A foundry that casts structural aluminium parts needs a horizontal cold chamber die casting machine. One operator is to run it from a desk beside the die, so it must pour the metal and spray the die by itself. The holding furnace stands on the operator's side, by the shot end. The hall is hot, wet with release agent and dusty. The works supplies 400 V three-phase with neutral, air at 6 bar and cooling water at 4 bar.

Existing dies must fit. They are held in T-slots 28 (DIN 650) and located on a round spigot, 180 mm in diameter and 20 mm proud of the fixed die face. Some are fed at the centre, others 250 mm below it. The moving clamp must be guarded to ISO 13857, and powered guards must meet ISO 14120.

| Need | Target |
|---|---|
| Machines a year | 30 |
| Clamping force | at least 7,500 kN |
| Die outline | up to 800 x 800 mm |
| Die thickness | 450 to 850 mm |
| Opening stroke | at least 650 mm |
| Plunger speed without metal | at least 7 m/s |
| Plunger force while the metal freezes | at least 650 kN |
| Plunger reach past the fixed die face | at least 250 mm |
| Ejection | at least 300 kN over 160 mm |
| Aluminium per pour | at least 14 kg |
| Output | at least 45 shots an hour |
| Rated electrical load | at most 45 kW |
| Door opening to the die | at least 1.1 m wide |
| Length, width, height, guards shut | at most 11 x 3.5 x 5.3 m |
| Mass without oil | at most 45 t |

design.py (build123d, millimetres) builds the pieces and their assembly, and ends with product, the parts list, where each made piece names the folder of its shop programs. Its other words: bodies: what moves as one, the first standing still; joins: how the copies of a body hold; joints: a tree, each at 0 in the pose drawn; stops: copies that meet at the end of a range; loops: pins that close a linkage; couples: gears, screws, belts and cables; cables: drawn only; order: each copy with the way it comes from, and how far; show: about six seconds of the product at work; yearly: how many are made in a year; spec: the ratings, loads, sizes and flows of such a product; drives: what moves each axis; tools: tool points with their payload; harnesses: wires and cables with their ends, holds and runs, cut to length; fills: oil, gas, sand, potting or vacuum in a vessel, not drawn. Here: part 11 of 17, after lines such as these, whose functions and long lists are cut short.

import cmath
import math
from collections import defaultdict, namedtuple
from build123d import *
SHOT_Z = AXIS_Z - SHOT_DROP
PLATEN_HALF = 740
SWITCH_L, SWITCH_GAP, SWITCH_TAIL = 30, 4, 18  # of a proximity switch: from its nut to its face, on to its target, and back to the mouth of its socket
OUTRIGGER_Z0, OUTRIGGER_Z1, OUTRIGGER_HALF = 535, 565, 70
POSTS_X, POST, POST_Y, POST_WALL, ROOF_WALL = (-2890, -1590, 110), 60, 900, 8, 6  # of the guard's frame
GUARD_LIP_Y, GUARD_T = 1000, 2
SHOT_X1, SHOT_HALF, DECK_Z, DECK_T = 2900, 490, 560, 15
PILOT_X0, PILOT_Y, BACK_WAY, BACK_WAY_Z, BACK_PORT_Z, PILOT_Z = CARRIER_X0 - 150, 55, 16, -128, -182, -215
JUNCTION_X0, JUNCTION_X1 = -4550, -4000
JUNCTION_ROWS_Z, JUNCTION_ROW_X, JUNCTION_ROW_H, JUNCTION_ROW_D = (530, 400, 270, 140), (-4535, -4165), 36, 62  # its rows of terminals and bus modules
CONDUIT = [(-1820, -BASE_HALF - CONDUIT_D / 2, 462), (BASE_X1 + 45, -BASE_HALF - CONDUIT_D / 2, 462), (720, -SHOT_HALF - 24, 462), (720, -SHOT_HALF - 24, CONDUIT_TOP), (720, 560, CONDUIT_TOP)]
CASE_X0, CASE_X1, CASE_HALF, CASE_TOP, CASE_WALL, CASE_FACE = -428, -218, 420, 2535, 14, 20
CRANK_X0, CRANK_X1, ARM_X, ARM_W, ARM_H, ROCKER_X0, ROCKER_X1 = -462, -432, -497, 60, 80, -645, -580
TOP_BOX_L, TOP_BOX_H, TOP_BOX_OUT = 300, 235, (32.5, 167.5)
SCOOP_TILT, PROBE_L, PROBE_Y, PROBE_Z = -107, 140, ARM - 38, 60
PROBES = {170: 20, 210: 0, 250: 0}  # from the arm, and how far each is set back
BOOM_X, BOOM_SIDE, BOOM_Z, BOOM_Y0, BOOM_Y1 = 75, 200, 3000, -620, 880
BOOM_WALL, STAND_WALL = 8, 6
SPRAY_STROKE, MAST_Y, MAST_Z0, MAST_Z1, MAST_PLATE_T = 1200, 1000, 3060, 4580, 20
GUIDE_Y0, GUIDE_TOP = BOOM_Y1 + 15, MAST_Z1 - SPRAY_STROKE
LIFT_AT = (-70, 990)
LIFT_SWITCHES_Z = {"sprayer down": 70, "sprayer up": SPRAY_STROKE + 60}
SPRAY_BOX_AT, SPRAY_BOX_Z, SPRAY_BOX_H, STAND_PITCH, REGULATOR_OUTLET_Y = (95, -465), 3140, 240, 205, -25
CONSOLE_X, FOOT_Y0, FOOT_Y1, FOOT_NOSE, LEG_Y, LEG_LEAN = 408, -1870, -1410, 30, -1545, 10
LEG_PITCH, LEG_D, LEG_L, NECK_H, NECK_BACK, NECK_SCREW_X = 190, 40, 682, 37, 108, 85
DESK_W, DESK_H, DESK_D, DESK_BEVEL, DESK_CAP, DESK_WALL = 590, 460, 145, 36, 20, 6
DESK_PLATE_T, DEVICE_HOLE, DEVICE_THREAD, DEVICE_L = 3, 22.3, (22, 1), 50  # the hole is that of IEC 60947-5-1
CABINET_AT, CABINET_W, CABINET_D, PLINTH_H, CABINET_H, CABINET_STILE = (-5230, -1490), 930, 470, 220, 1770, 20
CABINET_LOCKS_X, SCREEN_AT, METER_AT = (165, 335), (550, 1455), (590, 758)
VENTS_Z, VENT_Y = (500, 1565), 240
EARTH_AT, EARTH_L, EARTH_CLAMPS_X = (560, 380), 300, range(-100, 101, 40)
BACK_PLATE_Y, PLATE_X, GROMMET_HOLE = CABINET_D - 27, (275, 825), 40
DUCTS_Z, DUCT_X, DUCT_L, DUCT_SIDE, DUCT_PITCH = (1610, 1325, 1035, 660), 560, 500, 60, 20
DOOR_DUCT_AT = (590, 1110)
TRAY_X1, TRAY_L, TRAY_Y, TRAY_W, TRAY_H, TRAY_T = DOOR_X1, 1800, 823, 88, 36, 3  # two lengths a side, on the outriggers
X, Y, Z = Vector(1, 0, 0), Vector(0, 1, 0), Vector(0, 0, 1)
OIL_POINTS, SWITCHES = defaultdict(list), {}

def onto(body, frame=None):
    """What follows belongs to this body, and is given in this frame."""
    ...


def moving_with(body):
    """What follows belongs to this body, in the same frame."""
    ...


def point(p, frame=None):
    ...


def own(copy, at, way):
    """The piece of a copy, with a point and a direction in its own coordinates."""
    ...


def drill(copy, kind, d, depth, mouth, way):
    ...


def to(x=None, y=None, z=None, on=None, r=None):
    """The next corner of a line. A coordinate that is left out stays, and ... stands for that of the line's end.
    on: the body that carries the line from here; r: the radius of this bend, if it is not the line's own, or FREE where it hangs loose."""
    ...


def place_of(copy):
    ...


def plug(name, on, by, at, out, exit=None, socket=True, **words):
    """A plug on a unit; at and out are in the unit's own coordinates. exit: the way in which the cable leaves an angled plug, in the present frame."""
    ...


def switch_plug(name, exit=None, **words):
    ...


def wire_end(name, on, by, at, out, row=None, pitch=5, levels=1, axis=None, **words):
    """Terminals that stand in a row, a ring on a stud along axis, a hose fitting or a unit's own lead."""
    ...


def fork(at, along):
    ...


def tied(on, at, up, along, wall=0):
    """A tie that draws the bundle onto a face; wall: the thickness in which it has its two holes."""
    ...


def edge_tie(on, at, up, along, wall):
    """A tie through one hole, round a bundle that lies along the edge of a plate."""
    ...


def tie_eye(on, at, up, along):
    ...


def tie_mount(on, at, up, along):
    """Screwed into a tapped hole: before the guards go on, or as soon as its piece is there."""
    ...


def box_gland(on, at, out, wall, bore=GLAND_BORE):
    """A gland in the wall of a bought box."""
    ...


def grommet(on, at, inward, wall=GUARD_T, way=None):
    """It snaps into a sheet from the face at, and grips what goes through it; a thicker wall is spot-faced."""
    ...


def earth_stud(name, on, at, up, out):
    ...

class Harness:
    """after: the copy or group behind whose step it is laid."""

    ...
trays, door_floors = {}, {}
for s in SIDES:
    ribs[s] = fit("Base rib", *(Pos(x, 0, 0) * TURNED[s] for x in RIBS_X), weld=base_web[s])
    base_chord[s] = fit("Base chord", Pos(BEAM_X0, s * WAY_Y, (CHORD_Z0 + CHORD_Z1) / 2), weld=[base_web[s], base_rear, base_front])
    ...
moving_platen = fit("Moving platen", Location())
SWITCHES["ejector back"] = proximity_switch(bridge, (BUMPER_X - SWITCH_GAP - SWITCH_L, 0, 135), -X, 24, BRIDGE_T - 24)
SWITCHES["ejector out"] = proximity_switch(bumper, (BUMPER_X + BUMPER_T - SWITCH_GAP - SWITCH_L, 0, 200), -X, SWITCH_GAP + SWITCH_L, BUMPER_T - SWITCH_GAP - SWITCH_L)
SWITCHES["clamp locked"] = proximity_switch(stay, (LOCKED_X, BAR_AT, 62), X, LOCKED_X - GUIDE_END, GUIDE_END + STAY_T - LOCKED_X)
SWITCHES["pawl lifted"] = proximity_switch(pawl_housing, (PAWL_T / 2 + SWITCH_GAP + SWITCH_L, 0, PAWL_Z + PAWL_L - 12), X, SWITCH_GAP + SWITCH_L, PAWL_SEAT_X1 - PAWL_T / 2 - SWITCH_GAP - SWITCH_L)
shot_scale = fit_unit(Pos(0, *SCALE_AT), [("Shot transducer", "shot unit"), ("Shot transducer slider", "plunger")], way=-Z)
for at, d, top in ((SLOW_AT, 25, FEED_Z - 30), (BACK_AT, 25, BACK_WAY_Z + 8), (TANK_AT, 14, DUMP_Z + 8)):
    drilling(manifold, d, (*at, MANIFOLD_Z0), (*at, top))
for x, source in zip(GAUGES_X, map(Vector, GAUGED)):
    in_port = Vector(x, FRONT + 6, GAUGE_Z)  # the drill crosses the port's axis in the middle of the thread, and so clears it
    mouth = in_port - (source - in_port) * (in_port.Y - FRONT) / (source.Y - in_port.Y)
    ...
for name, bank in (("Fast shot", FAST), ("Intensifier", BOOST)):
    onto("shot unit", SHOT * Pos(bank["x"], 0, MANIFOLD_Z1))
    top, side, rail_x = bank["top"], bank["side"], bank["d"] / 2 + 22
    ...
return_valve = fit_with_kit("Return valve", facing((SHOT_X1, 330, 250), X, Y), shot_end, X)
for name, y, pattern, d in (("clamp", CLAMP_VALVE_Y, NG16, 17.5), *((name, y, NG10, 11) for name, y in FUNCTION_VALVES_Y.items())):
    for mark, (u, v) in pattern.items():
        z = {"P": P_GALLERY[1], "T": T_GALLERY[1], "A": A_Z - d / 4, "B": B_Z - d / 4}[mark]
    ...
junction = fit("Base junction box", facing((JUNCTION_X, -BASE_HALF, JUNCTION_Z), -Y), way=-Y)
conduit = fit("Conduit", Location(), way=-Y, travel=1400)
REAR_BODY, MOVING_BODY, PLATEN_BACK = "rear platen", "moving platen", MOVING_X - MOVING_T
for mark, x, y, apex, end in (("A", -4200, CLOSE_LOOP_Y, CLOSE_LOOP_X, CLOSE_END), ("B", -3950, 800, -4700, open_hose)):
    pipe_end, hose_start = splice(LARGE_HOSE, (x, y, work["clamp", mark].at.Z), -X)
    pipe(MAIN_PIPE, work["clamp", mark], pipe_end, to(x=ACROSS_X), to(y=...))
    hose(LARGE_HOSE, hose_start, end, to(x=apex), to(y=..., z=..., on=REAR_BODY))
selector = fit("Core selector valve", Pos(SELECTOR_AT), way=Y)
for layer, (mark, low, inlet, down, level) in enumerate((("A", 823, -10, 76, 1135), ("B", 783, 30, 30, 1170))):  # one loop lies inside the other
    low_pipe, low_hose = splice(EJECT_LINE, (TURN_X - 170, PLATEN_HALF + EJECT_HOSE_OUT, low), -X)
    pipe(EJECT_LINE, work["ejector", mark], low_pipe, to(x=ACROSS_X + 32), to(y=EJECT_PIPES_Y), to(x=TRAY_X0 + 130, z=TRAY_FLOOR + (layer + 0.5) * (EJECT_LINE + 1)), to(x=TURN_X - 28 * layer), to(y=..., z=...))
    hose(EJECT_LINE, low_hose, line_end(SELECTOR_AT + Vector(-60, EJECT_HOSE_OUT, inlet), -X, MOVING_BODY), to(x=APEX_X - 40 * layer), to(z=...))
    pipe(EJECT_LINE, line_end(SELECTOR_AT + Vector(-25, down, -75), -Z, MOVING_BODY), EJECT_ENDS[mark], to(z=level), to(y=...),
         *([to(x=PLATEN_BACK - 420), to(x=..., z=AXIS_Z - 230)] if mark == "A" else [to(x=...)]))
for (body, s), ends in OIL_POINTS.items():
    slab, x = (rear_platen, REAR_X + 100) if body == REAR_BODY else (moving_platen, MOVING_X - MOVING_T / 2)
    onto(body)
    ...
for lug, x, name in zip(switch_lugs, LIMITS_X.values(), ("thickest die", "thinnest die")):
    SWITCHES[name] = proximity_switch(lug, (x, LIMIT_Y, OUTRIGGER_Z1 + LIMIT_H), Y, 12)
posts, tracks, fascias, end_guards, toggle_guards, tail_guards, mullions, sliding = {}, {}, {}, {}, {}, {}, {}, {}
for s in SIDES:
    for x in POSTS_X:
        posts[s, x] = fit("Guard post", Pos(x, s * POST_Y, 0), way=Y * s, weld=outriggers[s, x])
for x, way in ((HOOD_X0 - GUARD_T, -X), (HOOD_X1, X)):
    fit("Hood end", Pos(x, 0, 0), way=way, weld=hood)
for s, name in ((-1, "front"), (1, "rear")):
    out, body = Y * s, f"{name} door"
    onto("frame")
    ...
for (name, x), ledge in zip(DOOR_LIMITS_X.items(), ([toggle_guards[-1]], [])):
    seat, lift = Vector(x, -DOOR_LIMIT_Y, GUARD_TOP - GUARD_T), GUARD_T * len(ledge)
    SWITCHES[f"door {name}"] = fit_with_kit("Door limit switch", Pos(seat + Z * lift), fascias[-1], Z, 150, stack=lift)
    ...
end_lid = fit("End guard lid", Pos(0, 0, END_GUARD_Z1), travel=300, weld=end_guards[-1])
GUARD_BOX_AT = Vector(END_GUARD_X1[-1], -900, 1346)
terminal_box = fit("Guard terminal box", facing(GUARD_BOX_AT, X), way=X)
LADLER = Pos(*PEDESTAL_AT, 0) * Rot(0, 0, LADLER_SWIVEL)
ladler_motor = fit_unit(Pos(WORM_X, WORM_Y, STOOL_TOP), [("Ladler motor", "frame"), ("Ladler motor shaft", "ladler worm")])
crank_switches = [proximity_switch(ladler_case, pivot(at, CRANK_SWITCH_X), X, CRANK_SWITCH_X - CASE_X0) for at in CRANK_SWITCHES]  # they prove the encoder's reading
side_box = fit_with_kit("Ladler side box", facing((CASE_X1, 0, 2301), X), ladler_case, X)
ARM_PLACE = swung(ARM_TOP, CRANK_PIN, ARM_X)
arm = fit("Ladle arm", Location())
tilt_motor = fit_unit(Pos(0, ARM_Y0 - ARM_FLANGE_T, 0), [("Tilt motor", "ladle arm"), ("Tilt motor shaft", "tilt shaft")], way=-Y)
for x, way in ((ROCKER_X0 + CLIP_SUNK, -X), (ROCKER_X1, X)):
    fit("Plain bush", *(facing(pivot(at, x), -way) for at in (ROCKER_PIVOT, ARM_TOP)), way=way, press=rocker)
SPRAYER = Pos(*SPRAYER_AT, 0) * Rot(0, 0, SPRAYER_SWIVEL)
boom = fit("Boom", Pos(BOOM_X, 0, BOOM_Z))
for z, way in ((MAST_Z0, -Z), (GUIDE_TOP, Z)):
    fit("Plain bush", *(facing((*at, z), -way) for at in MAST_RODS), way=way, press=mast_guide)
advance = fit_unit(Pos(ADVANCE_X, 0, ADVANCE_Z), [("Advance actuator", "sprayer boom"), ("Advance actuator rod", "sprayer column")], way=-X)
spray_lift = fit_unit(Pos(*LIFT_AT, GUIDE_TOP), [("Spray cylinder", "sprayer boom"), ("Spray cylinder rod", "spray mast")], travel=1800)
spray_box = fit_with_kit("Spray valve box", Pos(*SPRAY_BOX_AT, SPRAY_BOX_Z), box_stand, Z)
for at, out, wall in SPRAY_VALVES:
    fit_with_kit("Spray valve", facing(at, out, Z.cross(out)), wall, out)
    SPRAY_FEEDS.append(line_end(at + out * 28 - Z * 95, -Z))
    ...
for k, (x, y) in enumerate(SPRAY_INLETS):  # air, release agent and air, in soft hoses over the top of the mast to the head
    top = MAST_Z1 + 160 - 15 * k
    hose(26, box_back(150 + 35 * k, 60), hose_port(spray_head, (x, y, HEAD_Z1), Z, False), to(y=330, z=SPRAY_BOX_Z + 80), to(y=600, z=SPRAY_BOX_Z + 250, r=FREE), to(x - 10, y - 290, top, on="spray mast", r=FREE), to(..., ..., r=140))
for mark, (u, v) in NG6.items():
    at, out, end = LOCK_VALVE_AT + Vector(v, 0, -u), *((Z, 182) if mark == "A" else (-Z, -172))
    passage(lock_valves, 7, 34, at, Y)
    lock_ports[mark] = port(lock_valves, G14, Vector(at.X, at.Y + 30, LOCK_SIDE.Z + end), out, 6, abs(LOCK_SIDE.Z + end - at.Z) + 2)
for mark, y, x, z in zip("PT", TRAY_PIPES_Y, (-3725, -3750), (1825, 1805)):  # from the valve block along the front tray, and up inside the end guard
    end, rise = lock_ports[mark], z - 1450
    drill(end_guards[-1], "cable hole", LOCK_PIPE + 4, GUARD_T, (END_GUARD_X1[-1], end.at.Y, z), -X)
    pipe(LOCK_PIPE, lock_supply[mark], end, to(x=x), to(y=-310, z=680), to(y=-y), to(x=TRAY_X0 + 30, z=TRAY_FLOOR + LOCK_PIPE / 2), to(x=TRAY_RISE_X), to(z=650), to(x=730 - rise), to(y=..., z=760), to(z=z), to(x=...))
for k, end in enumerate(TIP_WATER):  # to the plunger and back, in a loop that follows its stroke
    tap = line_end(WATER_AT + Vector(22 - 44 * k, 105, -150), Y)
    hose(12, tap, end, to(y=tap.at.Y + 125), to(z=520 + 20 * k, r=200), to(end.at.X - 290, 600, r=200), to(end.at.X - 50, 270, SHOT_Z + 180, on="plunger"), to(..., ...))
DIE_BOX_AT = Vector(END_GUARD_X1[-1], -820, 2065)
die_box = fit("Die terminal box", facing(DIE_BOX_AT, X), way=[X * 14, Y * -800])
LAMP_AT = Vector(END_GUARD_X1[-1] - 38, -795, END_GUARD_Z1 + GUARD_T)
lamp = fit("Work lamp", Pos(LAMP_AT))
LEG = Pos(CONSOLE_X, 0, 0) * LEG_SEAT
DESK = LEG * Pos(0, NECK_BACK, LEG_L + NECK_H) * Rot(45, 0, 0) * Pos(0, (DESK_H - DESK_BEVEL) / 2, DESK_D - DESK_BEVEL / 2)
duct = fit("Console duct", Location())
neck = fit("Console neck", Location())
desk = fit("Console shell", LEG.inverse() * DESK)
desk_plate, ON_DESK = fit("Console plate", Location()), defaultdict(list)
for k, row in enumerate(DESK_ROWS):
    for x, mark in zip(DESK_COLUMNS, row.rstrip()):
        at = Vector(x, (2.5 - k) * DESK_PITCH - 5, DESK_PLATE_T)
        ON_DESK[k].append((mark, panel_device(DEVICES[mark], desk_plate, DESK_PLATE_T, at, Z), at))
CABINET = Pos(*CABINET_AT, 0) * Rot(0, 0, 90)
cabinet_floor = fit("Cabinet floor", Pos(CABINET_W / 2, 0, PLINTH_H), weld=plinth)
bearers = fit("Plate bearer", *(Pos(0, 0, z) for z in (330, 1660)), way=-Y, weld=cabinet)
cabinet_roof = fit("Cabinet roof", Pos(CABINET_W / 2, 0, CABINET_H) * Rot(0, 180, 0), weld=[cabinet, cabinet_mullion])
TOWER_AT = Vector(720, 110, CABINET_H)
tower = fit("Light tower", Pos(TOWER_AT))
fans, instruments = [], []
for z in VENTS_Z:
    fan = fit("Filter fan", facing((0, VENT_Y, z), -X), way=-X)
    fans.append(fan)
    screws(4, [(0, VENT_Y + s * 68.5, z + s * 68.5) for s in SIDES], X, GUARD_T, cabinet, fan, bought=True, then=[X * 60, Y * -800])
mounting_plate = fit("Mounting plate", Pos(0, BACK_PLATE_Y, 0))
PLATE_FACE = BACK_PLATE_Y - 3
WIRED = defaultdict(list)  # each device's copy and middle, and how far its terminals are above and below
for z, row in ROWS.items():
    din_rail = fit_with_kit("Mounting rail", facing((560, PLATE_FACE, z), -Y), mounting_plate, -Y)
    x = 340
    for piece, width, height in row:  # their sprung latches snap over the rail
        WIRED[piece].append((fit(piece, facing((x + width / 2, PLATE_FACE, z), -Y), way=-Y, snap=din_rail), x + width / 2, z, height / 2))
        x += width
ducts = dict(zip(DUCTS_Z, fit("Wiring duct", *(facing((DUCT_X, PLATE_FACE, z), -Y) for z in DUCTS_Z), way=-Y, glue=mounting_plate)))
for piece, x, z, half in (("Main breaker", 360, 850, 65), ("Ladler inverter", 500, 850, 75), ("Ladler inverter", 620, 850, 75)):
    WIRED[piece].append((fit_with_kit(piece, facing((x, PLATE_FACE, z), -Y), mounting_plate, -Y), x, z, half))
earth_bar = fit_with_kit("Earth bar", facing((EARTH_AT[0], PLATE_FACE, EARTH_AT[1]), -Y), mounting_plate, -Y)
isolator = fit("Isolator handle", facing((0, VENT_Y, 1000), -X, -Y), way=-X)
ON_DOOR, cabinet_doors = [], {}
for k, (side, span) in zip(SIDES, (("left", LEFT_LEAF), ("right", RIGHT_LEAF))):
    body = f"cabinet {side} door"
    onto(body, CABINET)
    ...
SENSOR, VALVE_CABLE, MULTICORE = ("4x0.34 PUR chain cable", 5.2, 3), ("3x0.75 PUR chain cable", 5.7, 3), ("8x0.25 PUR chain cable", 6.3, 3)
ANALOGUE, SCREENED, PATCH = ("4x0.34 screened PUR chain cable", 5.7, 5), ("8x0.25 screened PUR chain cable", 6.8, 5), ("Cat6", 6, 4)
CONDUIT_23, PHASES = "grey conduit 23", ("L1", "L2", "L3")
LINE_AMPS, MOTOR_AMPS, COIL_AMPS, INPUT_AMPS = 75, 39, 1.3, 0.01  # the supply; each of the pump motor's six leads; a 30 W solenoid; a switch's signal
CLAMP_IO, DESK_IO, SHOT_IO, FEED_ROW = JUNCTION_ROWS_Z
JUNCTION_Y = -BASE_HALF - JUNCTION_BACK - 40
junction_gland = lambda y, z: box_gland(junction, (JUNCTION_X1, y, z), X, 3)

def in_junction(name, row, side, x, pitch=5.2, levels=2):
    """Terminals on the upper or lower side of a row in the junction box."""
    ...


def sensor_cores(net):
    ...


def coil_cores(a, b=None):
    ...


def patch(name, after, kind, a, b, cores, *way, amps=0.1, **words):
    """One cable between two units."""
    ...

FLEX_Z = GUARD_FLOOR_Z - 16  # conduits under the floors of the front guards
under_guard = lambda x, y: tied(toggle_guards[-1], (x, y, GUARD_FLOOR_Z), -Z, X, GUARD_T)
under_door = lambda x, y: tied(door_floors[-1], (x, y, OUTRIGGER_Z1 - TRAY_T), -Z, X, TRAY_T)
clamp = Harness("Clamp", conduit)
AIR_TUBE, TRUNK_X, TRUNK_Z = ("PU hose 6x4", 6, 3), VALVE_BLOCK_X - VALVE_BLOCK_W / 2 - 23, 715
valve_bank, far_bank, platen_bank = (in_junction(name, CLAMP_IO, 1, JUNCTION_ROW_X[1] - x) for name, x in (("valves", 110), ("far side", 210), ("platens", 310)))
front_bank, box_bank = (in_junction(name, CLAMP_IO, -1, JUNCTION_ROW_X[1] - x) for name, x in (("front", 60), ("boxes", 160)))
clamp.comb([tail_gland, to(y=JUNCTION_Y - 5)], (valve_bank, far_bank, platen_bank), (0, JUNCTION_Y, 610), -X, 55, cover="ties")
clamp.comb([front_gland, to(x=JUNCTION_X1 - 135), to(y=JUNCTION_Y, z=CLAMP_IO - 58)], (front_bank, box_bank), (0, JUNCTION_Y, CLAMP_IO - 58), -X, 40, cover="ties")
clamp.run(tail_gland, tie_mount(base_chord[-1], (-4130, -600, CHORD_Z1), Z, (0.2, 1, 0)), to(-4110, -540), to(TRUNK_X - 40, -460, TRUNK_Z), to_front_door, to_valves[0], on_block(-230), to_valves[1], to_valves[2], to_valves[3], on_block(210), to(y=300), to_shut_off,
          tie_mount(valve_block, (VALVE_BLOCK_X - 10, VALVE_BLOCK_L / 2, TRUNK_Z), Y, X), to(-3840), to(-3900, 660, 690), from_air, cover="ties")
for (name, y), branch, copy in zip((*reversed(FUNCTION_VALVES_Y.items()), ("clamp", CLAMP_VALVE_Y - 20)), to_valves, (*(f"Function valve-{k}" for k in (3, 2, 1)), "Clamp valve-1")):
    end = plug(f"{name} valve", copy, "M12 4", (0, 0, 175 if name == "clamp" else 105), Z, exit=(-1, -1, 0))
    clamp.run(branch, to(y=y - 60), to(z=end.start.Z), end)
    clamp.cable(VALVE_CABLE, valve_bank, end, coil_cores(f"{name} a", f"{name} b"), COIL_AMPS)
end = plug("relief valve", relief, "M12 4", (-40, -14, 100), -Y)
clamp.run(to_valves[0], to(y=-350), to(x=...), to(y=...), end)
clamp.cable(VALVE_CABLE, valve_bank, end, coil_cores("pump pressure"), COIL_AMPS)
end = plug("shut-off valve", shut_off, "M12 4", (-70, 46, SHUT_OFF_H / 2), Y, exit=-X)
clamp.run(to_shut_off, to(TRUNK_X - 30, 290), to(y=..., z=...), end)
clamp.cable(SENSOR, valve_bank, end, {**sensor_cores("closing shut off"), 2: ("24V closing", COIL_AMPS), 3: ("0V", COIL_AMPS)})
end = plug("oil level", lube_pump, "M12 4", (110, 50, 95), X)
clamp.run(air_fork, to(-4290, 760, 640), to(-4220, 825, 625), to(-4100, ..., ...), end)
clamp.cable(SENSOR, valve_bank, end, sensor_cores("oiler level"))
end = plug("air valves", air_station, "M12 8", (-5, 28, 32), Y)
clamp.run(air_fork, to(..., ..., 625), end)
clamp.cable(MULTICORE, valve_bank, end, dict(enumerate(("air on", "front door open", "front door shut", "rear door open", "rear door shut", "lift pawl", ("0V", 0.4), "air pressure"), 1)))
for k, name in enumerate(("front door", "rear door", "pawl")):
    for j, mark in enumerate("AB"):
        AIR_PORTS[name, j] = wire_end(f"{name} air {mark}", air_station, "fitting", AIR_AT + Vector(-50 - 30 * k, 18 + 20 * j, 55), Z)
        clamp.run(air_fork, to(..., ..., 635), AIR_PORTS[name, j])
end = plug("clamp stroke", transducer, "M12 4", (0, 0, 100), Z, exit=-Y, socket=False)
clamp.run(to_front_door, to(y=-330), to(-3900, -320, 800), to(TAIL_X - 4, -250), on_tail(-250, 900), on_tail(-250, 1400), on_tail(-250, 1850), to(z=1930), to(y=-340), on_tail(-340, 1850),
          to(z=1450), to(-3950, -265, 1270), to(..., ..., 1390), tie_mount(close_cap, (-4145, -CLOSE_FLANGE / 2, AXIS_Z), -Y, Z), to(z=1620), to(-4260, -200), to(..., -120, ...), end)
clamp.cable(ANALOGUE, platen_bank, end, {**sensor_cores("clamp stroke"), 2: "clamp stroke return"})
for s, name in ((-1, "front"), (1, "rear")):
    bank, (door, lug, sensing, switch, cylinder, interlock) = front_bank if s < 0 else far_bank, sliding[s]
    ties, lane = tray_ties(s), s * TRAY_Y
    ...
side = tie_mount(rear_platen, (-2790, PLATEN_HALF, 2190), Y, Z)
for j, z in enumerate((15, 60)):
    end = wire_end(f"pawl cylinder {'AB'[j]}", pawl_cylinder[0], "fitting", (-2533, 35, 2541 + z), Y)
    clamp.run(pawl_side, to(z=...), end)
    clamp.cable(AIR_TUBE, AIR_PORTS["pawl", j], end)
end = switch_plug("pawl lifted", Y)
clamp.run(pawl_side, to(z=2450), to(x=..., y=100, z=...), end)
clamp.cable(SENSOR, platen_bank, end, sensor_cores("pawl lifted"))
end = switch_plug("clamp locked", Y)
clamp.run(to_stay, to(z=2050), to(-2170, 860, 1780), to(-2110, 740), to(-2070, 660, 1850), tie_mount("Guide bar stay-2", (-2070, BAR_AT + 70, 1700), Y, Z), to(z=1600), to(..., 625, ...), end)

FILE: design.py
clamp.cable(SENSOR, platen_bank, end, sensor_cores("clamp locked"))

# Moving platen: a conduit rolls in the gutter between base and far tray
GUTTER_Y = 760
gutter = clamp.run(to_platen, to(x=-1170), to(-1120, z=650), to(-1070, GUTTER_Y), to(-1130, z=590), tied(door_floors[1], (-1330, GUTTER_Y, OUTRIGGER_Z1), Z, X, TRAY_T))
side = clamp.run(gutter, to(x=-2230), to(z=1015), tie_mount(moving_platen, (-1790, PLATEN_HALF, 1015), Y, X), cover="conduit 16")
rising = clamp.run(side, to(x=-1735), to(y=778, z=1070), fork((-1735, 778, 1170), Z))
end = plug("core selector", selector, "M12 4", (110, 50, 0), X, exit=-Z)
clamp.run(rising, end)
clamp.cable(VALVE_CABLE, platen_bank, end, coil_cores("cores"), COIL_AMPS)
top = clamp.run(rising, to(-1725, 750, 1300), to(z=1590), tie_mount(moving_platen, (-1830, PLATEN_HALF, 1590), Y, X), to(x=PLATEN_BACK - 18), tie_mount(moving_platen, (PLATEN_BACK, 388, 1590), -X, Y), to(y=330),
                to(x=-2100), to(-2180, 318), tie_mount("Ejector bridge-1", (-2180, 300, 1600), Y, Z), to(z=1690), fork((-2180, 230, 1685), Y))
end = switch_plug("ejector back")
clamp.run(top, to(y=170), to(-2270, 90, 1650), to(-2280, 0, ...), end)
clamp.cable(SENSOR, platen_bank, end, sensor_cores("ejector back"))
end = switch_plug("ejector out", after=SWITCHES["ejector out"])
clamp.run(top, to(-2140, 170), to(y=115), tie_mount("Ejector bridge-1", (-2170, 115, 1670), Z, X), to(x=-2340), to(y=0, z=...), end)
clamp.cable(SENSOR, platen_bank, end, sensor_cores("ejector out"))

# The two boxes on the front end guard are plugged from behind, and feed the tip oiler and the bar lock
for name, box, start, at, nets in (("guard box", terminal_box, to_guard_box, GUARD_BOX_AT + Y * -40, ("tip oil", "furnace ready", "furnace low", "furnace hold", "spare in", "spare out")),
                                   ("die box", die_box, front_top, DIE_BOX_AT, ("bar lock", "core 1 in", "core 1 out", "core 2 in", "core 2 out", "die ejector back"))):
    end = plug(name, box, "M12 8", point(at, place_of(box).inverse()), -Z, after=None)
    drill(end_guards[-1], "cable hole", 22, GUARD_T, at, -X)
    if box is die_box:
        start = clamp.run(start, tied(posts[-1, POSTS_X[2]], (POSTS_X[2] + POST / 2, -POST_Y, 2000), X, Z, POST_WALL))
        light = plug("work lamp", lamp, "M12 4", (0, 0, 0), -Z, after=None)
        drill(end_lid, "cable hole", 22, GUARD_T, LAMP_AT, -Z)
        clamp.run(start, to(z=2100), to(..., ...), light)
        clamp.cable(VALVE_CABLE, box_bank, light, coil_cores("work lamp on"), 0.8)
    clamp.run(start, to(z=...), to(280, ...), end)
    clamp.cable(MULTICORE, box_bank, end, dict(enumerate(((nets[0], COIL_AMPS), "24V inputs", ("0V", COIL_AMPS), *nets[1:]), 1)))
patch("Tip oil", "Tip oiler-1", VALVE_CABLE, plug("box", terminal_box, "M12 4", (55, -135, 45), -Y, socket=False), plug("valve", "Tip oiler-1", "M12 4", (0, 0, 40), Z, exit=-Z), coil_cores("tip oil"), to(z=1130), to(..., -720), to(y=..., z=1250), amps=COIL_AMPS)
patch("Bar lock", "Solenoid valve-4", VALVE_CABLE, plug("box", die_box, "M12 4", (-40, -62.5, 45), -Y, after=None), plug("valve", "Solenoid valve-4", "M12 4", (92, 0, 62), X), coil_cores("bar lock"), to(z=1860), to(..., ...), amps=COIL_AMPS)


# Shot end: sleeved under the guard, through the conduit, and along the far side into two loops that follow the shot height
onto("frame")
shot = Harness("Shot end", SWITCHES["door open"])
shot_banks = [in_junction(name, SHOT_IO, 1, JUNCTION_ROW_X[1] - x) for name, x in (("valves", 70), ("sensors", 170))]
wall = box_gland(junction, (JUNCTION_X1, -797, 512), X, 3, 25)
shot.comb([wall, to(x=JUNCTION_X1 - 45), to(y=JUNCTION_Y, z=SHOT_IO + 58)], shot_banks, (0, JUNCTION_Y, SHOT_IO + 58), -X, 40, cover="ties")
mouth = shot.run(wall, to(-3900), to(-3700, -795, 370), to(-3440, z=FLEX_Z), under_guard(-3290, -795), under_guard(-2780, -795), to(-2680), to(-2430, -785, 340), to(-2000, ..., ...), fork(CONDUIT[0], X), cover="grey sleeve")
mouth = shot.run(mouth, *(to(*at) for at in CONDUIT[1:-1]), fork(CONDUIT[-1], Y), **{"in": conduit})
on_chord = lambda x: tie_mount("Shot base chord-2", (x, SHOT_HALF, 505), Y, X)
on_shield = lambda x, z: tied("Hose shield-1", (x, SHOT_HALF - 3, z), Y, X, 3)
to_scale = shot.run(mouth, to(y=630), to(830, z=580), to(880, 520, 505), on_chord(1000), on_chord(1520), to(1700), fork((1900, SHOT_HALF + 15, 580), (1, 0, 0.3)), cover="spiral")
to_return = shot.run(to_scale, on_shield(2060, 600), on_shield(2380, 600), fork((2600, SHOT_HALF + 16, 600), X), cover="spiral")
shot_manifold = "Shot manifold-1"
manifold_side = lambda s, x, z, along: tie_mount(shot_manifold, (x, s * 250, z), Y * s, along)
far = shot.run(to_return, tie_mount("Shot base cheek-2", (2830, SHOT_HALF, 600), Y, X), to(2980), to(3130, 450, 520), to(3330, 300, 600), manifold_side(1, 3330, 1130, Z), fork((3330, 268, 1185), Z), cover="spiral")
below = shot.run(far, to(z=1230), to(3580, 262), to(z=1070), tie_mount(shot_manifold, (3580, 60, 1085), -Z, Y), fork((3580, -150, 1070), Y), cover="ties")
front = shot.run(below, to(y=-264), to(z=1150), to(3400, z=1215), manifold_side(-1, 3290, 1250, (1, 0, -0.4)), cover="ties")
on_scale = shot.run(to_scale, to(1990, z=640), to(z=890), on_shield(2100, 890), to(2400), to(2600, 430, 1000), to(y=330, z=1432), tied("Scale cover-1", (2380, 300, 1432), Y, X, GUARD_T), fork((2300, 308, 1425), X), cover="spiral")
solenoid = lambda name, k, side: plug(name, f"Solenoid valve-{k}", "M12 4", (76, 14 * side, 62), Y * side)
for start, way, end in ((to_return, (to(2700, 530), to(2940, z=560), to(y=450, z=480), to(..., ...)), plug("return", return_valve, "M12 4", (0, 125, 69), Y)),
                        (far, (to(y=..., z=...),), solenoid("intensifier reset", 2, 1)), (far, (to(..., ..., 1250),), solenoid("intensifier charge", 3, 1)),
                        (below, (to(y=-215), to(3480, -270, ...), to(x=...)), solenoid("dump", 1, 1)),
                        (front, (to(3250, -290, 1280), to(y=..., z=...)), plug("fast shot", "Fast shot valve-1", "M12 4", (-27, 12, 80), -X)),
                        (front, (to(3250, -270, 1275), to(3270, ..., ...)), plug("intensify", "Intensifier valve-1", "M12 4", (28, 15, 72), X))):
    shot.run(start, *way, end)
    shot.cable(VALVE_CABLE, shot_banks[0], end, coil_cores(end.name), COIL_AMPS)
for start, way, end in ((far, (to(z=1240), to(3230, ..., 1272), to(x=...)), plug("charge pressure", "Pressure sensor-2", "M12 4", (0, 24, 62), Y)),
                        (front, (to(3200, -290, 1262), to(..., ...)), plug("shot pressure", "Pressure sensor-1", "M12 4", (0, 24, 62), Y)),
                        (on_scale, (to(2260, z=1340), to(..., ...)), plug("shot stroke", shot_scale[0], "M12 4", (2170, 31, -17), -Z)),
                        (on_scale, (to(2230, 290, 1300), to(y=150, z=1100), to(2400, 100, 1035), tied("Pilot pipe-1", (2300, PILOT_Y + 22, SHOT_Z + PILOT_Z), Y, X), to(x=2200), to(..., 90, ...)), plug("outlet", "Outlet valve-1", "M12 4", (30, 0, 68), X))):
    shot.run(start, *way, end)
    shot.cable(ANALOGUE, shot_banks[1], end, {**sensor_cores(end.name), 2: f"{end.name} return"}, 0.2)


# Ladler: its side box passes the motors' cables through, and holds the probes' relays
LADLE_CABLE, TILT_CABLE = ("4x1.5 + 2x1.5 screened chain cable", 12, 5), ("4x0.75 + 4x0.34 screened servo chain cable", 10.5, 5)
LADLE_CORES = {**{pin: (f"ladle {net}", 2) for pin, net in zip((1, 3, 4), "UVW")}, 2: "PE", 5: ("ladle brake", 0.9), 6: ("ladle brake return", 0.9)}
TILT_CORES = {**{pin: (f"tilt {net}", 1) for pin, net in zip((1, 3, 4), "UVW")}, 2: "PE", 5: ("tilt brake", 0.4), 6: ("tilt brake return", 0.4), 7: "tilt encoder+", 8: "tilt encoder-"}
ENCODER_CORES = dict(enumerate(("encoder 0V", "encoder supply", "clock+", "clock-", "data+", "data-"), 1))
onto("frame", LADLER)

on_side_box = lambda name, by, at, out, **words: plug(name, side_box, by, *own(side_box, at, out)[1:], **words)
TOP_BOX_X, TOP_BOX_Y = CASE_X1 + TOP_BOX_OUT[0], TOP_BOX_L - CASE_HALF
patch("Ladle motor", side_box, LADLE_CABLE, on_side_box("box", "M23 6", (-120, TOP_BOX_Y, 2680), Y), plug("motor", ladler_motor[0], "M23 6", (-92, 42, 170), Y), LADLE_CORES, to(y=90), to(x=..., z=...))
patch("Ladle encoder", side_box, SCREENED, on_side_box("box", "M12 8", (-150, TOP_BOX_Y, 2780), Y), plug("encoder", ladler_motor[0], "M12 8", (0, 64, 280), Y), ENCODER_CORES, to(y=30), to(x=..., z=...))
LADLER_SIGNALS = "arm at pour", "arm at dip", "melt touched", "melt limit"
for net, copy, (y, z) in zip(LADLER_SIGNALS, crank_switches, ((160, 2300), (-220, 2460))):
    patch(net.capitalize(), copy, SENSOR, on_side_box("box", "M12 4", (CASE_X1, y, z), -X, after=None), plug("switch", copy, "M12 4", (0, 0, SWITCH_TAIL), Z, socket=False), sensor_cores(net), to(x=-330), to(-250, y=...,  z=...))
arm_loom = Harness("Ladle arm", f"Level probe-{len(PROBES)}")
tilt_socket, probe_socket = on_side_box("tilt socket", "M23 8", (TOP_BOX_X, -235, 2800), -X, exit=-Z), on_side_box("probe socket", "M12 4", (TOP_BOX_X, -280, 2790), -X, exit=-Z)
fixed_side = tie_eye(side_box, (TOP_BOX_X, -400, 2670), -X, Y)
for end in (tilt_socket, probe_socket):
    arm_loom.run(end, to(z=2670), fixed_side)
onto("ladle arm", LADLER * ARM_PLACE)
arm_side = tied(arm, (ARM_W / 2, 0, -15), X, Z, 4)
onto("ladle arm", LADLER)
arm_loom.run(fixed_side, to(y=-740, z=2650), to(x=ARM_X + 20, z=2440), arm_side, cover="grey sleeve")
onto("ladle arm", LADLER * ARM_PLACE)
tilt_plug = plug("tilt motor", tilt_motor[0], "M23 8", (0, -90, 29), Z)
arm_loom.run(arm_side, to(z=180), to(..., ...), tilt_plug)
arm_loom.cable(TILT_CABLE, tilt_socket, tilt_plug, TILT_CORES)
wrist_side = arm_loom.run(arm_side, to(z=50), to(15, 60), *(tied(arm, (0, y, ARM_H / 2), Z, Y, 4) for y in (150, 450, 750, 1050, 1350)), to(y=1400), fork((100, 1440, PROBE_Z), X), cover="braid")
for k, (x, rise) in enumerate(PROBES.items(), 1):
    end = wire_end(f"probe {k}", f"Level probe-{k}", "screw", (x, PROBE_Y - rise - 55, PROBE_Z), -Y)
    arm_loom.run(wrist_side, to(x=...), end, dressed=True)
    arm_loom.wire(f"probe {k}", (probe_socket, k), end, 0.75, "white PTFE", INPUT_AMPS)

# Sprayer: its valve box holds the lift's valves and the advance's contactors
onto("sprayer boom", SPRAYER)
on_spray_box = lambda name, by, at, out, **words: plug(name, spray_box, by, at, out, **words)
for k, (net, y, z) in enumerate((("spray water", -60, 96), ("spray agent", -60, 40), ("spray air", -20, 40)), 1):
    at, valve = Vector(SPRAY_BOX_AT[0] + 290, SPRAY_BOX_AT[1] + y, SPRAY_BOX_Z + z), plug("valve", f"Spray valve-{k}", "M12 4", (0, 0, 110), Z, exit=Z)
    patch(net.capitalize(), f"Spray valve-{k}", VALVE_CABLE, on_spray_box("box", "M12 4", (200, y, z), X, socket=False), valve, coil_cores(net), to(x=at.X), to(y=..., z=at.Z - 90), to(..., z=at.Z - 130) if k == 1 else to(x=at.X), amps=0.3)
patch("Sprayer advance", spray_box, ("4x1.5 PUR cable", 8.5, 3), on_spray_box("box", "M12 power 4", (-180, -60, 70), -X), plug("motor", advance[0], "M12 power 4", (-48, -575, 0), -X),
      {1: "advance U", 2: "advance V", 3: "advance W", 4: "PE"}, to(x=-225), to(y=..., z=...), amps=0.6)
lift = Harness("Sprayer lift", spray_box)
BOOM_TOP, LIFT_TUBE = BOOM_Z + BOOM_SIDE / 2, ("PU hose 10x8", 10, 3)
on_boom = lambda x, y: tied(boom, (x, y, BOOM_TOP), Z, Y, BOOM_WALL)
on_lift = lambda z: tie_eye(spray_lift[0], (LIFT_AT[0], LIFT_AT[1] - 33, GUIDE_TOP + z), -Y, Z)
gathered = fork((BOOM_X + 45, -130, BOOM_TOP + 15), Y)
foot = lift.run(gathered, on_boom(BOOM_X + 45, -50), on_boom(BOOM_X + 45, 350), on_boom(BOOM_X + 20, 700), to(y=780), to(LIFT_AT[0], 855, 3230), fork((LIFT_AT[0], 860, 3330), Z), cover="ties")
low = lift.run(foot, to(z=3430), to(y=LIFT_AT[1] - 52, z=3500), on_lift(220), cover="ties")
head = lift.run(low, on_lift(680), on_lift(1140), cover="ties")
for k, (name, start, way, at, out, tube) in enumerate((("up", foot, (), (20, -38, 30), -Y, LIFT_TUBE), ("down", head, (to(z=4570), to(y=890, z=4620), to(z=...)), (0, -38, SPRAY_STROKE + 107), -Y, LIFT_TUBE),
                                                       ("rod lock", foot, (to(z=3440), to(-112, 940, 3480), to(y=1075), to(x=..., z=...)), (0, 40, -50), Y, AIR_TUBE))):
    source, end = wire_end(f"{name} valve", spray_box, "fitting", (BOOM_X + 20 + 25 * k, SPRAY_BOX_AT[1] + 135, SPRAY_BOX_Z + 16), Y), wire_end(name, spray_lift[0], "fitting", Vector(*LIFT_AT, GUIDE_TOP) + at, out)
    lift.run(source, gathered)
    lift.run(start, *way, end)
    lift.cable(tube, source, end)
for k, (net, z) in enumerate(LIFT_SWITCHES_Z.items()):
    source, end = on_spray_box(f"{net} socket", "M12 4", (-20 - 35 * k, 135, 16), Y), wire_end(net, spray_lift[0], "lead", (LIFT_AT[0], LIFT_AT[1] + 38, GUIDE_TOP + z + 15 * (1 - 2 * k)), Z * (1 - 2 * k))
    lift.run(source, gathered)
    lift.run(*((head, to(z=4550), to(x=-115)) if k else (low, to(z=3650), to(-112, 960, 3670))), to(y=..., z=end.start.Z + 50 * (1 - 2 * k)), to(x=...), end)
    lift.cable(("3x0.25 PUR cable", 4.4, 3), source, end, {1: "24V inputs", 3: "0V", 4: net})


# Console: the looms are made up on its plate, and drawn through leg and conduits to the junction box
DESK_TASKS = (("cycle start 1", "power on", "alarm", "cycle start 2", "mode", "clamp", "ejector", "die height"),
              ("core 1", "core 2", "core choice", "ejector choice", "ejector count", None, "shot", "pump start"),
              ("fast shot", "intensifier", "charge", "plunger follow", "shot lift", "bar lock", "tip oil", "lubrication"),
              ("front door", "rear door", "pawl", "work lamp", "reset", "ladler mode", "ladle arm", "pump stop"),
              ("ladle tilt", "sprayer mode", "sprayer lift", "sprayer advance", "set-up", "spray", "blow", "die water"),
              ("shot start", "slow close", "die protection", "vent", "stop", "spare 1", "spare 2"))
LOOM_Z, LOOM_X = -DEVICE_L - 25, DESK_W / 2 - 42
for s, rows, inlet_x in ((-1, (2, 1, 0), -10), (1, (5, 4, 3), 45)):
    looms = Harness(f"Console {'upper' if s < 0 else 'lower'} rows", ON_DESK[5][-1][1])
    onto("frame")
    wall = junction_gland(*((-797, 578) if s < 0 else (-765, 545)))
    banks = {row: in_junction(f"row {row + 1}", DESK_IO, -s, JUNCTION_ROW_X[1] - 50 - 70 * (row % 3)) for row in rows}
    looms.comb([wall, to(x=JUNCTION_X1 - 90 + 15 * s), to(y=JUNCTION_Y, z=DESK_IO - s * 48)], banks.values(), (0, JUNCTION_Y, DESK_IO - s * 48), -X, 25, dressed=True, cover="ties")
    if s < 0:  # it hangs in two bights
        first, second = under_guard(-3300, -850), under_guard(-2660, -850)
        way = [wall, to(-3930), to(-3870, -860, 480), to(-3760, -850, 110), to(-3580), to(-3440, z=FLEX_Z), first, to(-3200), to(-2990, z=300), to(-2780, z=FLEX_Z), second]
    else:
        way = [wall, to(-3900), to(-3650, -750, FLEX_Z), *(under_guard(x, -750) for x in (-3290, -2850, -2450))]
    y = -925 if s < 0 else -885
    way += [*(under_guard(x, y) for x in (-2100, -1750)), to(-1480, z=FLEX_Z), *(under_door(x, y) for x in (-1230, -730, -240)), to(0, z=FLEX_Z)]
    onto("frame", LEG)
    inlet = grommet(duct, (inlet_x, 15, 240), -Y, 3)
    for piece, z, thick in ((neck, LEG_L + NECK_H - 8, 8), (desk, LEG_L + NECK_H, DESK_WALL + 6)):
        drill(piece, "cable hole", 24, thick, (s * 20, NECK_BACK, z), Z)
    on_desk = lambda *at: point(at, LEG.inverse() * DESK)
    risen = fork(on_desk(s * 80, -180, LOOM_Z), X * s)
    looms.run(inlet, to(y=-3), to(z=LEG_L - 150), to(s * 20, z=LEG_L - 30), to(z=LEG_L + 20), tied(neck, (s * 20, NECK_BACK / 2, LEG_L + NECK_H - 8), -Z, Y, 8), to(y=NECK_BACK), to(z=LEG_L + NECK_H + 30), to(*on_desk(s * 30, -180, LOOM_Z)), risen, dressed=True, cover="braid")
    onto("frame")
    looms.run(*way, to(x=320 + 55 * (s > 0)), to(CONSOLE_X + inlet_x, -990 + 45 * s, 440), to(y=-1180 + 15 * s, z=20), inlet, cover=CONDUIT_23)
    onto("frame", DESK)
    way = [risen, to(x=s * LOOM_X)]
    for row in rows:
        y, bank, devices, fed = ON_DESK[row][0][2].Y, banks[row], [], {}
        if row != rows[-1]:
            way = [looms.run(*way, fork((s * LOOM_X, y - 15, LOOM_Z), Y), dressed=True, cover="ties")]
        for (mark, unit, at), task in zip(ON_DESK[row], DESK_TASKS[row]):
            if task:
                devices.append(wire_end(task, unit, "screw", at - Z * DEVICE_L, -Z, X, 4.5))
                end, rail = devices[-1], "0V" if mark in "wo" else "24V inputs"
                if mark == "E":
                    for net, pin in (("stop A2", "11"), ("stop A3", "12"), ("stop B2", "21"), ("stop B3", "22")):
                        looms.wire(net, bank, (end, pin), 0.5, "blue", 0.05)
                    continue
                common = (end, "X2" if mark in "wo" else "13")
                looms.wire(rail, fed.get(rail, bank), common, 0.5, "white" if mark in "wo" else "blue", 0.1)
                fed[rail] = common
                for net, pin in ((f"{task} I", "14"), (f"{task} II", "22")) if mark in "sk" else ((task, "X1" if mark in "wo" else "22" if mark == "B" else "14"),):
                    looms.wire(net, bank, (end, pin), 0.5, "blue", 0.02)
        looms.comb([*way, to(y=y)], devices, (0, y, LOOM_Z), X * -s, 14, dressed=True)


# Control cabinet: power along the left edge of the plate and in front of the ducts, control along its right edge and in them
onto("frame", CABINET)
(STAR, DELTA, LINE), (OVERLOAD,), (DRIVE_FUSE, SERVICE_FUSE), (SUPPLY,) = (WIRED[piece] for piece in ("Pump contactor", "Overload relay", "Branch breaker", "Power supply"))
(PLC,), (SAFETY,), (STRIP,), (MAIN,), INVERTERS = (WIRED[piece] for piece in ("Controller", "Safety relay", "Terminal row", "Main breaker", "Ladler inverter"))
TOP, BOTTOM, POWER_Y, LANE_Y = 1, -1, PLATE_FACE - 78, PLATE_FACE - 22
STRIP_AT = {"pump": 385, "neutral": 435, "400 V": 480, "ladler": 520, "sprayer": 560, "safety": 600, "feeds": 640, "24 V": 700, "0 V": 740}  # the groups of the terminal row
panel = INVERTERS[-1][0]
plate_edge = lambda s, z: edge_tie(mounting_plate, (PLATE_X[s > 0], PLATE_FACE + 1.5, z), X * s, Z, 3)
earth_clamp = lambda name, k, side=TOP: wire_end(name, earth_bar, "ferrule", (EARTH_AT[0] + EARTH_CLAMPS_X[k], PLATE_FACE - 10, EARTH_AT[1] + 7 * side), Z * side)


def terminals(name, unit, side, x=None, y=PLATE_FACE - 22, pitch=5.2, levels=1):
    """A row on the upper or lower side of a unit. Control terminals stand before a slot of the duct."""
    copy, middle, z, half = unit
    return wire_end(name, copy, "ferrule", (middle if x is None else x, y, z + side * half), Z * side, X, pitch, levels)


def poles(name, unit, side, pitch=17):
    return terminals(name, unit, side, y=POWER_Y + 30 * (unit in (DRIVE_FUSE, SERVICE_FUSE)), pitch=pitch)


def three_phase(harness, nets, first, last, mm2, amps, marks=("135", "135")):
    for net, a, b in zip(nets, *marks):
        harness.wire(net, (first, a), (last, b), mm2, "black", amps)


def on_strip(group, side, pitch=5.2, levels=2):
    return terminals(group, STRIP, side, STRIP_AT[group], PLATE_FACE - 18, pitch, levels)


# Mains: the works' cable comes in under the plinth
mains = Harness("Mains", isolator)
works = wire_end("works", None, "open", (1300, CABINET_D + 1500, 16), (-1, -1, 0))
jacket = wire_end("jacket", None, "strip", (120, VENT_Y, PLINTH_H + 110), Z)
switch_in, switch_out = (wire_end("isolator", isolator, "ferrule", (48, VENT_Y, 1000 + 29 * side), Z * side, X, 24) for side in (BOTTOM, TOP))
neutral, earth, parting = on_strip("neutral", BOTTOM), earth_clamp("earth bar", 0, BOTTOM), fork((120, VENT_Y, PLINTH_H + 140), Z)
mains.run(works, to(400, CABINET_D + 600), to(120, CABINET_D), to(y=VENT_Y), grommet(cabinet_floor, (120, VENT_Y, PLINTH_H + GUARD_T), -Z), jacket)
mains.run(jacket, parting, to(z=640), to(x=48, z=760), switch_in, dressed=True, cover="ties")
low = mains.run(parting, to(z=PLINTH_H + 180), to(230, 390), to(300, z=PLINTH_H + 110), fork((390, 390, PLINTH_H + 110), X), dressed=True)
mains.run(low, to(x=STRIP_AT["neutral"]), to(z=400), to(y=..., z=450), neutral, dressed=True)
mains.run(low, to(x=430), to(z=PLINTH_H + 25), to(490, ...), to(z=PLINTH_H + 70), to(x=..., z=PLINTH_H + 100), earth, dressed=True)
MAINS_CORES = (*((net, colour, LINE_AMPS, (switch_in, pin)) for net, colour, pin in zip(PHASES, ("brown", "black", "grey"), "135")), ("N", "blue", 1, neutral), ("PE", "green-yellow", 0, earth))
mains.cable(("5x35 cable H07RN-F", 30.6, 3), works, jacket, {net: (net, amps, colour) for net, colour, amps, _ in MAINS_CORES})
for net, colour, amps, end in MAINS_CORES:
    mains.wire(net, (jacket, net), end, 35, colour, amps)
jumper = Harness("Isolator to main breaker", isolator)
breaker_in = poles("main breaker", MAIN, TOP, 25)
jumper.run(switch_out, to(z=1090), to(200, POWER_Y - 15), to(x=...), to(y=..., z=990), breaker_in, dressed=True, cover="ties")
three_phase(jumper, [f"1{net}" for net in PHASES], switch_out, breaker_in, 35, LINE_AMPS, ("246", "135"))

# Feeds from the main breaker. The taps are short and lie where nothing harms them, EN 60204-1 7.2.8
FED = [f"2{net}" for net in PHASES]
feeds = Harness("Power feeds", panel)
source, tops = poles("main breaker", MAIN, BOTTOM, 25), [poles(name, unit, TOP) for name, unit in (("delta", DELTA), ("line", LINE), ("drive fuse", DRIVE_FUSE), ("service fuse", SERVICE_FUSE))]
riser = feeds.run(source, to(z=725), to(x=290), to(PLATE_X[0] - 13, PLATE_FACE + 1.5, 770), *(plate_edge(-1, z) for z in (880, 1180, 1480)), dressed=True, cover="ties")
feeds.comb([riser, to(z=1550), to(y=POWER_Y, z=1600)], tops, (0, POWER_Y, 1600), X, 28, dressed=True)
for first, last, mm2, amps, marks in ((source, tops[1], 35, 68, ("246", "135")), (tops[1], tops[0], 16, MOTOR_AMPS, ("135", "135")), (source, tops[2], 6, 8, ("246", "135")), (tops[2], tops[3], 6, 4, ("135", "135"))):
    three_phase(feeds, FED, first, last, mm2, amps, marks)

# Star-delta starter: the overload relay lies in the motor's leads
jumper = Harness("Line contactor to overload relay", panel)
a, b = poles("line", LINE, BOTTOM), poles("overload", OVERLOAD, BOTTOM)
jumper.run(a, to(z=1380), to(x=...), b, dressed=True)
three_phase(jumper, ("3L1", "3L2", "3L3"), a, b, 16, MOTOR_AMPS, ("246", "135"))
starter = Harness("Starter", panel)
star_out, delta_out, relay, leads = poles("star", STAR, BOTTOM), poles("delta", DELTA, BOTTOM), terminals("overload", OVERLOAD, TOP, y=POWER_Y - 2, pitch=17), on_strip("pump", TOP, 12, 1)
on_face = lambda z: tied(mounting_plate, (PLATE_X[0] + 18, PLATE_FACE, z), -Y, Z, 3)
parting = starter.run(leads, to(z=595), to(x=PLATE_X[0] + 18, y=PLATE_FACE - 12), *(on_face(z) for z in (680, 980, 1270)), fork((PLATE_X[0] + 18, PLATE_FACE - 12, 1330), Z), dressed=True, cover="ties")
starter.comb([parting, to(z=1350), to(y=POWER_Y, z=1378)], (star_out, delta_out), (0, POWER_Y, 1378), X, 28, dressed=True)
starter.run(parting, on_face(1510), to(z=1650), to(y=POWER_Y - 30), to(x=...), to(z=1570), to(y=..., z=1555), relay, dressed=True, cover="ties")
three_phase(starter, ("U1", "V1", "W1"), relay, leads, 16, MOTOR_AMPS, ("246", ("U1", "V1", "W1")))
three_phase(starter, ("W2", "U2", "V2"), delta_out, leads, 16, MOTOR_AMPS, ("246", ("W2", "U2", "V2")))
three_phase(starter, ("W2", "U2", "V2"), star_out, delta_out, 6, 0.1, ("246", "246"))  # 23 A for the seconds of the start

# Control loom. Each duct has the terminals above and below it
control, ENDS = Harness("Control", panel), {}
for z, entries in {1610: [("star coil", STAR, TOP, 360), ("delta coil", DELTA, TOP, 420), ("line coil", LINE, TOP, 480), ("trip", OVERLOAD, TOP, 540), ("supply out", SUPPLY, TOP, 720)],
                   1325: [("drive fuse", DRIVE_FUSE, BOTTOM, 580), ("service fuse", SERVICE_FUSE, BOTTOM, 640), ("supply in", SUPPLY, BOTTOM, 720),
                          ("plc supply", PLC, TOP, 360), ("door inputs", PLC, TOP, 500), ("robot inputs", PLC, TOP, 560), ("relay inputs", SAFETY, TOP, 700)],
                   1035: [("starter outputs", PLC, BOTTOM, 400), ("sprayer outputs", PLC, BOTTOM, 560), ("relay outputs", SAFETY, BOTTOM, 700), ("meter tap", MAIN, TOP, 360),
                          ("ladle inverter", INVERTERS[0], TOP, 500), ("tilt inverter", INVERTERS[1], TOP, 620)],
                   660: [(group, STRIP, TOP, STRIP_AT[group]) for group in list(STRIP_AT)[2:]]}.items():
    ENDS[z] = {name: terminals(name, unit, side, x, PLATE_FACE - 20, levels=2) for name, unit, side, x in entries}
T = {name: end for ends in ENDS.values() for name, end in ends.items()}
T["tower"] = wire_end("tower", tower, "lead", TOWER_AT, -Z)
drill(cabinet_roof, "cable hole", 16, GUARD_T, TOWER_AT, -Z)
for name, copy, z in zip(("lower fan", "upper fan"), fans, VENTS_Z):
    T[name] = wire_end(name, copy, "spring", (35, VENT_Y + 61.8, z), Y, Z)
SPINE_X, way = PLATE_X[1] + 11, None
for z in sorted(ENDS):
    inside, mouth = {"in": ducts[z]}, tie_eye(ducts[z], (DUCT_X + DUCT_L / 2 - 10, PLATE_FACE - 2, z), -Y, X)
    if z == max(ENDS):
        branch = control.run(*way, fork((SPINE_X, PLATE_FACE, z - 90), Z), dressed=True, cover="ties")
        control.run(branch, plate_edge(1, 1610), to(z=1630), to(y=PLATE_FACE - 40, z=1660), to(..., ..., CABINET_H - 50), T["tower"], cover="spiral")
    elif way:
        branch = control.run(*way, fork((SPINE_X, PLATE_FACE, z - 90), Z), dressed=True, cover="ties")
    else:
        branch = plate_edge(1, z + 90)
    control.run(branch, to(x=SPINE_X + 8, y=LANE_Y, z=z), mouth, dressed=True, cover="ties")
    beyond = [fork((DUCT_X - DUCT_L / 2 + 10, PLATE_FACE - 50, z + 10), X)] if z in (min(ENDS), max(ENDS)) else []
    last = control.comb([mouth], ENDS[z].values(), (0, LANE_Y, z), -X, 14, on=bool(beyond), **inside)
    if beyond:  # on to a fan, by the bearer of the plate
        fan, bar, s = (T["lower fan"], 0, 1) if z == min(ENDS) else (T["upper fan"], 1, -1)
        held = edge_tie(bearers[bar], (150, BACK_PLATE_Y, (330, 1660)[bar]), -Y, X, 25)
        control.run(*last, to(x=DUCT_X - DUCT_L / 2 + 35, y=..., z=...), beyond[0], **inside)
        control.run(beyond[0], to(x=230), to(y=..., z=...), held, to(x=35), to(z=VENTS_Z[bar]), fan, cover="spiral")
    if z == 1035:
        to_door = control.run(branch, plate_edge(1, 1080), fork((SPINE_X, PLATE_FACE, 1130), Z), dressed=True, cover="ties")
    way = [to_door, plate_edge(1, 1185)] if z == 1035 else [branch, plate_edge(1, z + 130)]

# The right door: its loom bows round the hinge, and goes on in the door's duct
DOOR_LANE = Vector(0, 22, DOOR_DUCT_AT[1])
moving_with("cabinet right door")
on_door = tie_eye(door_duct, (DOOR_DUCT_AT[0] + DUCT_L / 2 - 10, GUARD_T + 2, DOOR_LANE.Z), Y, X)
stop, *selectors, stroke_meter, pressure_meter = (wire_end(name, copy, "screw", at + Y * DEVICE_L, Y, X, 4.5) for name, (copy, at) in zip(("stop", "control on", "screen lock", "counter", "stroke", "pressure"), ON_DOOR))
screen, meter = wire_end("screen", instruments[0], "spring", (SCREEN_AT[0] + 10, 40, SCREEN_AT[1] - 40), Y, X), wire_end("meter", instruments[1], "screw", (METER_AT[0] + 30, 60, METER_AT[1]), Y, X, 8)
door_earth = earth_stud("door earth", cabinet_doors[1], (790, GUARD_T, 1000), Y, Z)
control.run(to_door, to(z=1200), to(835, 330), to(850, 230, 930), to(885, 100), to(890, DOOR_LANE.Y + 15, DOOR_LANE.Z - 30), on_door, cover="spiral")
way = [on_door]
door_ends = sorted((stop, *selectors, stroke_meter, pressure_meter, screen, meter, door_earth), key=lambda end: -point(end.start, CABINET.inverse()).X)
for end in door_ends:
    at = point(end.start, CABINET.inverse())
    slot, side = DOOR_DUCT_AT[0] + DUCT_PITCH * round((at.X - DOOR_DUCT_AT[0]) / DUCT_PITCH), math.copysign(1, at.Z - DOOR_LANE.Z)
    if end is not door_ends[-1] and (way[0].start - point(DOOR_LANE + X * slot)).length > 12:
        way = [control.run(*way, fork(DOOR_LANE + X * (slot + 10), X), **{"in": door_duct})]
    control.run(*way, to(slot, DOOR_LANE.Y), to(z=DOOR_LANE.Z + side * 50), *([to(..., ..., at.Z + 25)] if end is door_earth else [to(at.X, 80, DOOR_LANE.Z + side * 80), to(z=...)]), end, dressed=True)

on_plc = lambda name, x: plug(name, PLC[0], "RJ45", (x, 0, 78), Z)
screen_bus, plc_bus = plug("screen bus", instruments[0], "RJ45", (90, -68, -22), -Y), on_plc("screen port", 150)
control.run(to_door, to(z=1190), to(800, 310), to(x=...), plc_bus)
control.run(on_door, to(x=770), to(z=1170), to(y=75, z=1200), to(..., ..., 1320), screen_bus)
control.cable(PATCH, plc_bus, screen_bus)
on_inverter = lambda k, x: plug(f"inverter {k + 1} port", INVERTERS[k][0], "RJ45", (x, 40, 140), Z)
patch("Inverter bus", panel, PATCH, on_plc("drive port", 0), on_inverter(0, -15), None, to(y=240), to(..., z=...))
patch("Inverter link", panel, PATCH, on_inverter(0, 15), on_inverter(1, -15), None, to(y=230), to(x=...))
for name, end, clamped, way in (("Cabinet earth", earth_stud("stud", cabinet_floor, (620, PLATE_FACE - 10, PLINTH_H + GUARD_T), Z, -X), earth_clamp("earth bar", 2, BOTTOM), (to(x=590), to(..., z=PLINTH_H + 14))),
                                ("Terminal earth", terminals("rail", STRIP, BOTTOM, 765), earth_clamp("earth bar", 4), (to(z=455), to(y=..., z=420), to(x=...)))):
    bond = Harness(name, isolator)
    bond.run(end, *way, clamped, dressed=True)
    bond.wire("PE", end, clamped, 16, "green-yellow", 0)

# 400 V branches
BRANCH = [f"4{net}" for net in PHASES], [f"5{net}" for net in PHASES]
three_phase(control, BRANCH[0], T["drive fuse"], T["ladle inverter"], 1.5, 4, ("246", PHASES))
three_phase(control, BRANCH[0], T["ladle inverter"], T["tilt inverter"], 1.5, 2, (PHASES, PHASES))
three_phase(control, BRANCH[1], T["service fuse"], T["supply in"], 1.5, 1.2, ("246", PHASES))
three_phase(control, BRANCH[1], T["service fuse"], T["400 V"], 1.5, 1.5, ("246", PHASES))
three_phase(control, BRANCH[1], T["supply in"], meter, 1.5, 0.01, (PHASES, PHASES))
for end in (T["supply in"], T["ladle inverter"], T["tilt inverter"]):
    control.wire("PE", T["400 V"], (end, "PE"), 1.5, "green-yellow", 0)
control.wire("PE", T["400 V"], door_earth, 4, "green-yellow", 0)
for pin in ("S1", "S2"):
    control.wire(f"current {pin}", (T["meter tap"], pin), (meter, pin), 1.5, "black", 1)
# 24 V, through the fuse terminals
control.wire("24V", (T["supply out"], "+"), T["24 V"], 4, "blue", 15)
control.wire("0V", (T["supply out"], "-"), T["0 V"], 4, "white", 15)
for net, loads, amps in (("24V controller", [(T["plc supply"], "L+", "M"), (T["relay inputs"], "A1", "A2")], 3), ("24V door", [(screen, "+", "-"), (stroke_meter, "+", "-"), (pressure_meter, "+", "-")], 1),
                         ("24V fans", [(T["lower fan"], "1", "2"), (T["upper fan"], "1", "2")], 0.5)):
    for rail, k, colour in ((net, 1, "blue"), ("0V", 2, "white")):
        chain = [T["24 V" if k == 1 else "0 V"], *((load[0], load[k]) for load in loads)]
        for first, last in zip(chain, chain[1:]):
            control.wire(rail, first, last, 0.75, colour, amps)
signal = lambda net, first, last, amps=0.02, colour="blue", mm2=0.75: control.wire(net, first, last, mm2, colour, amps)
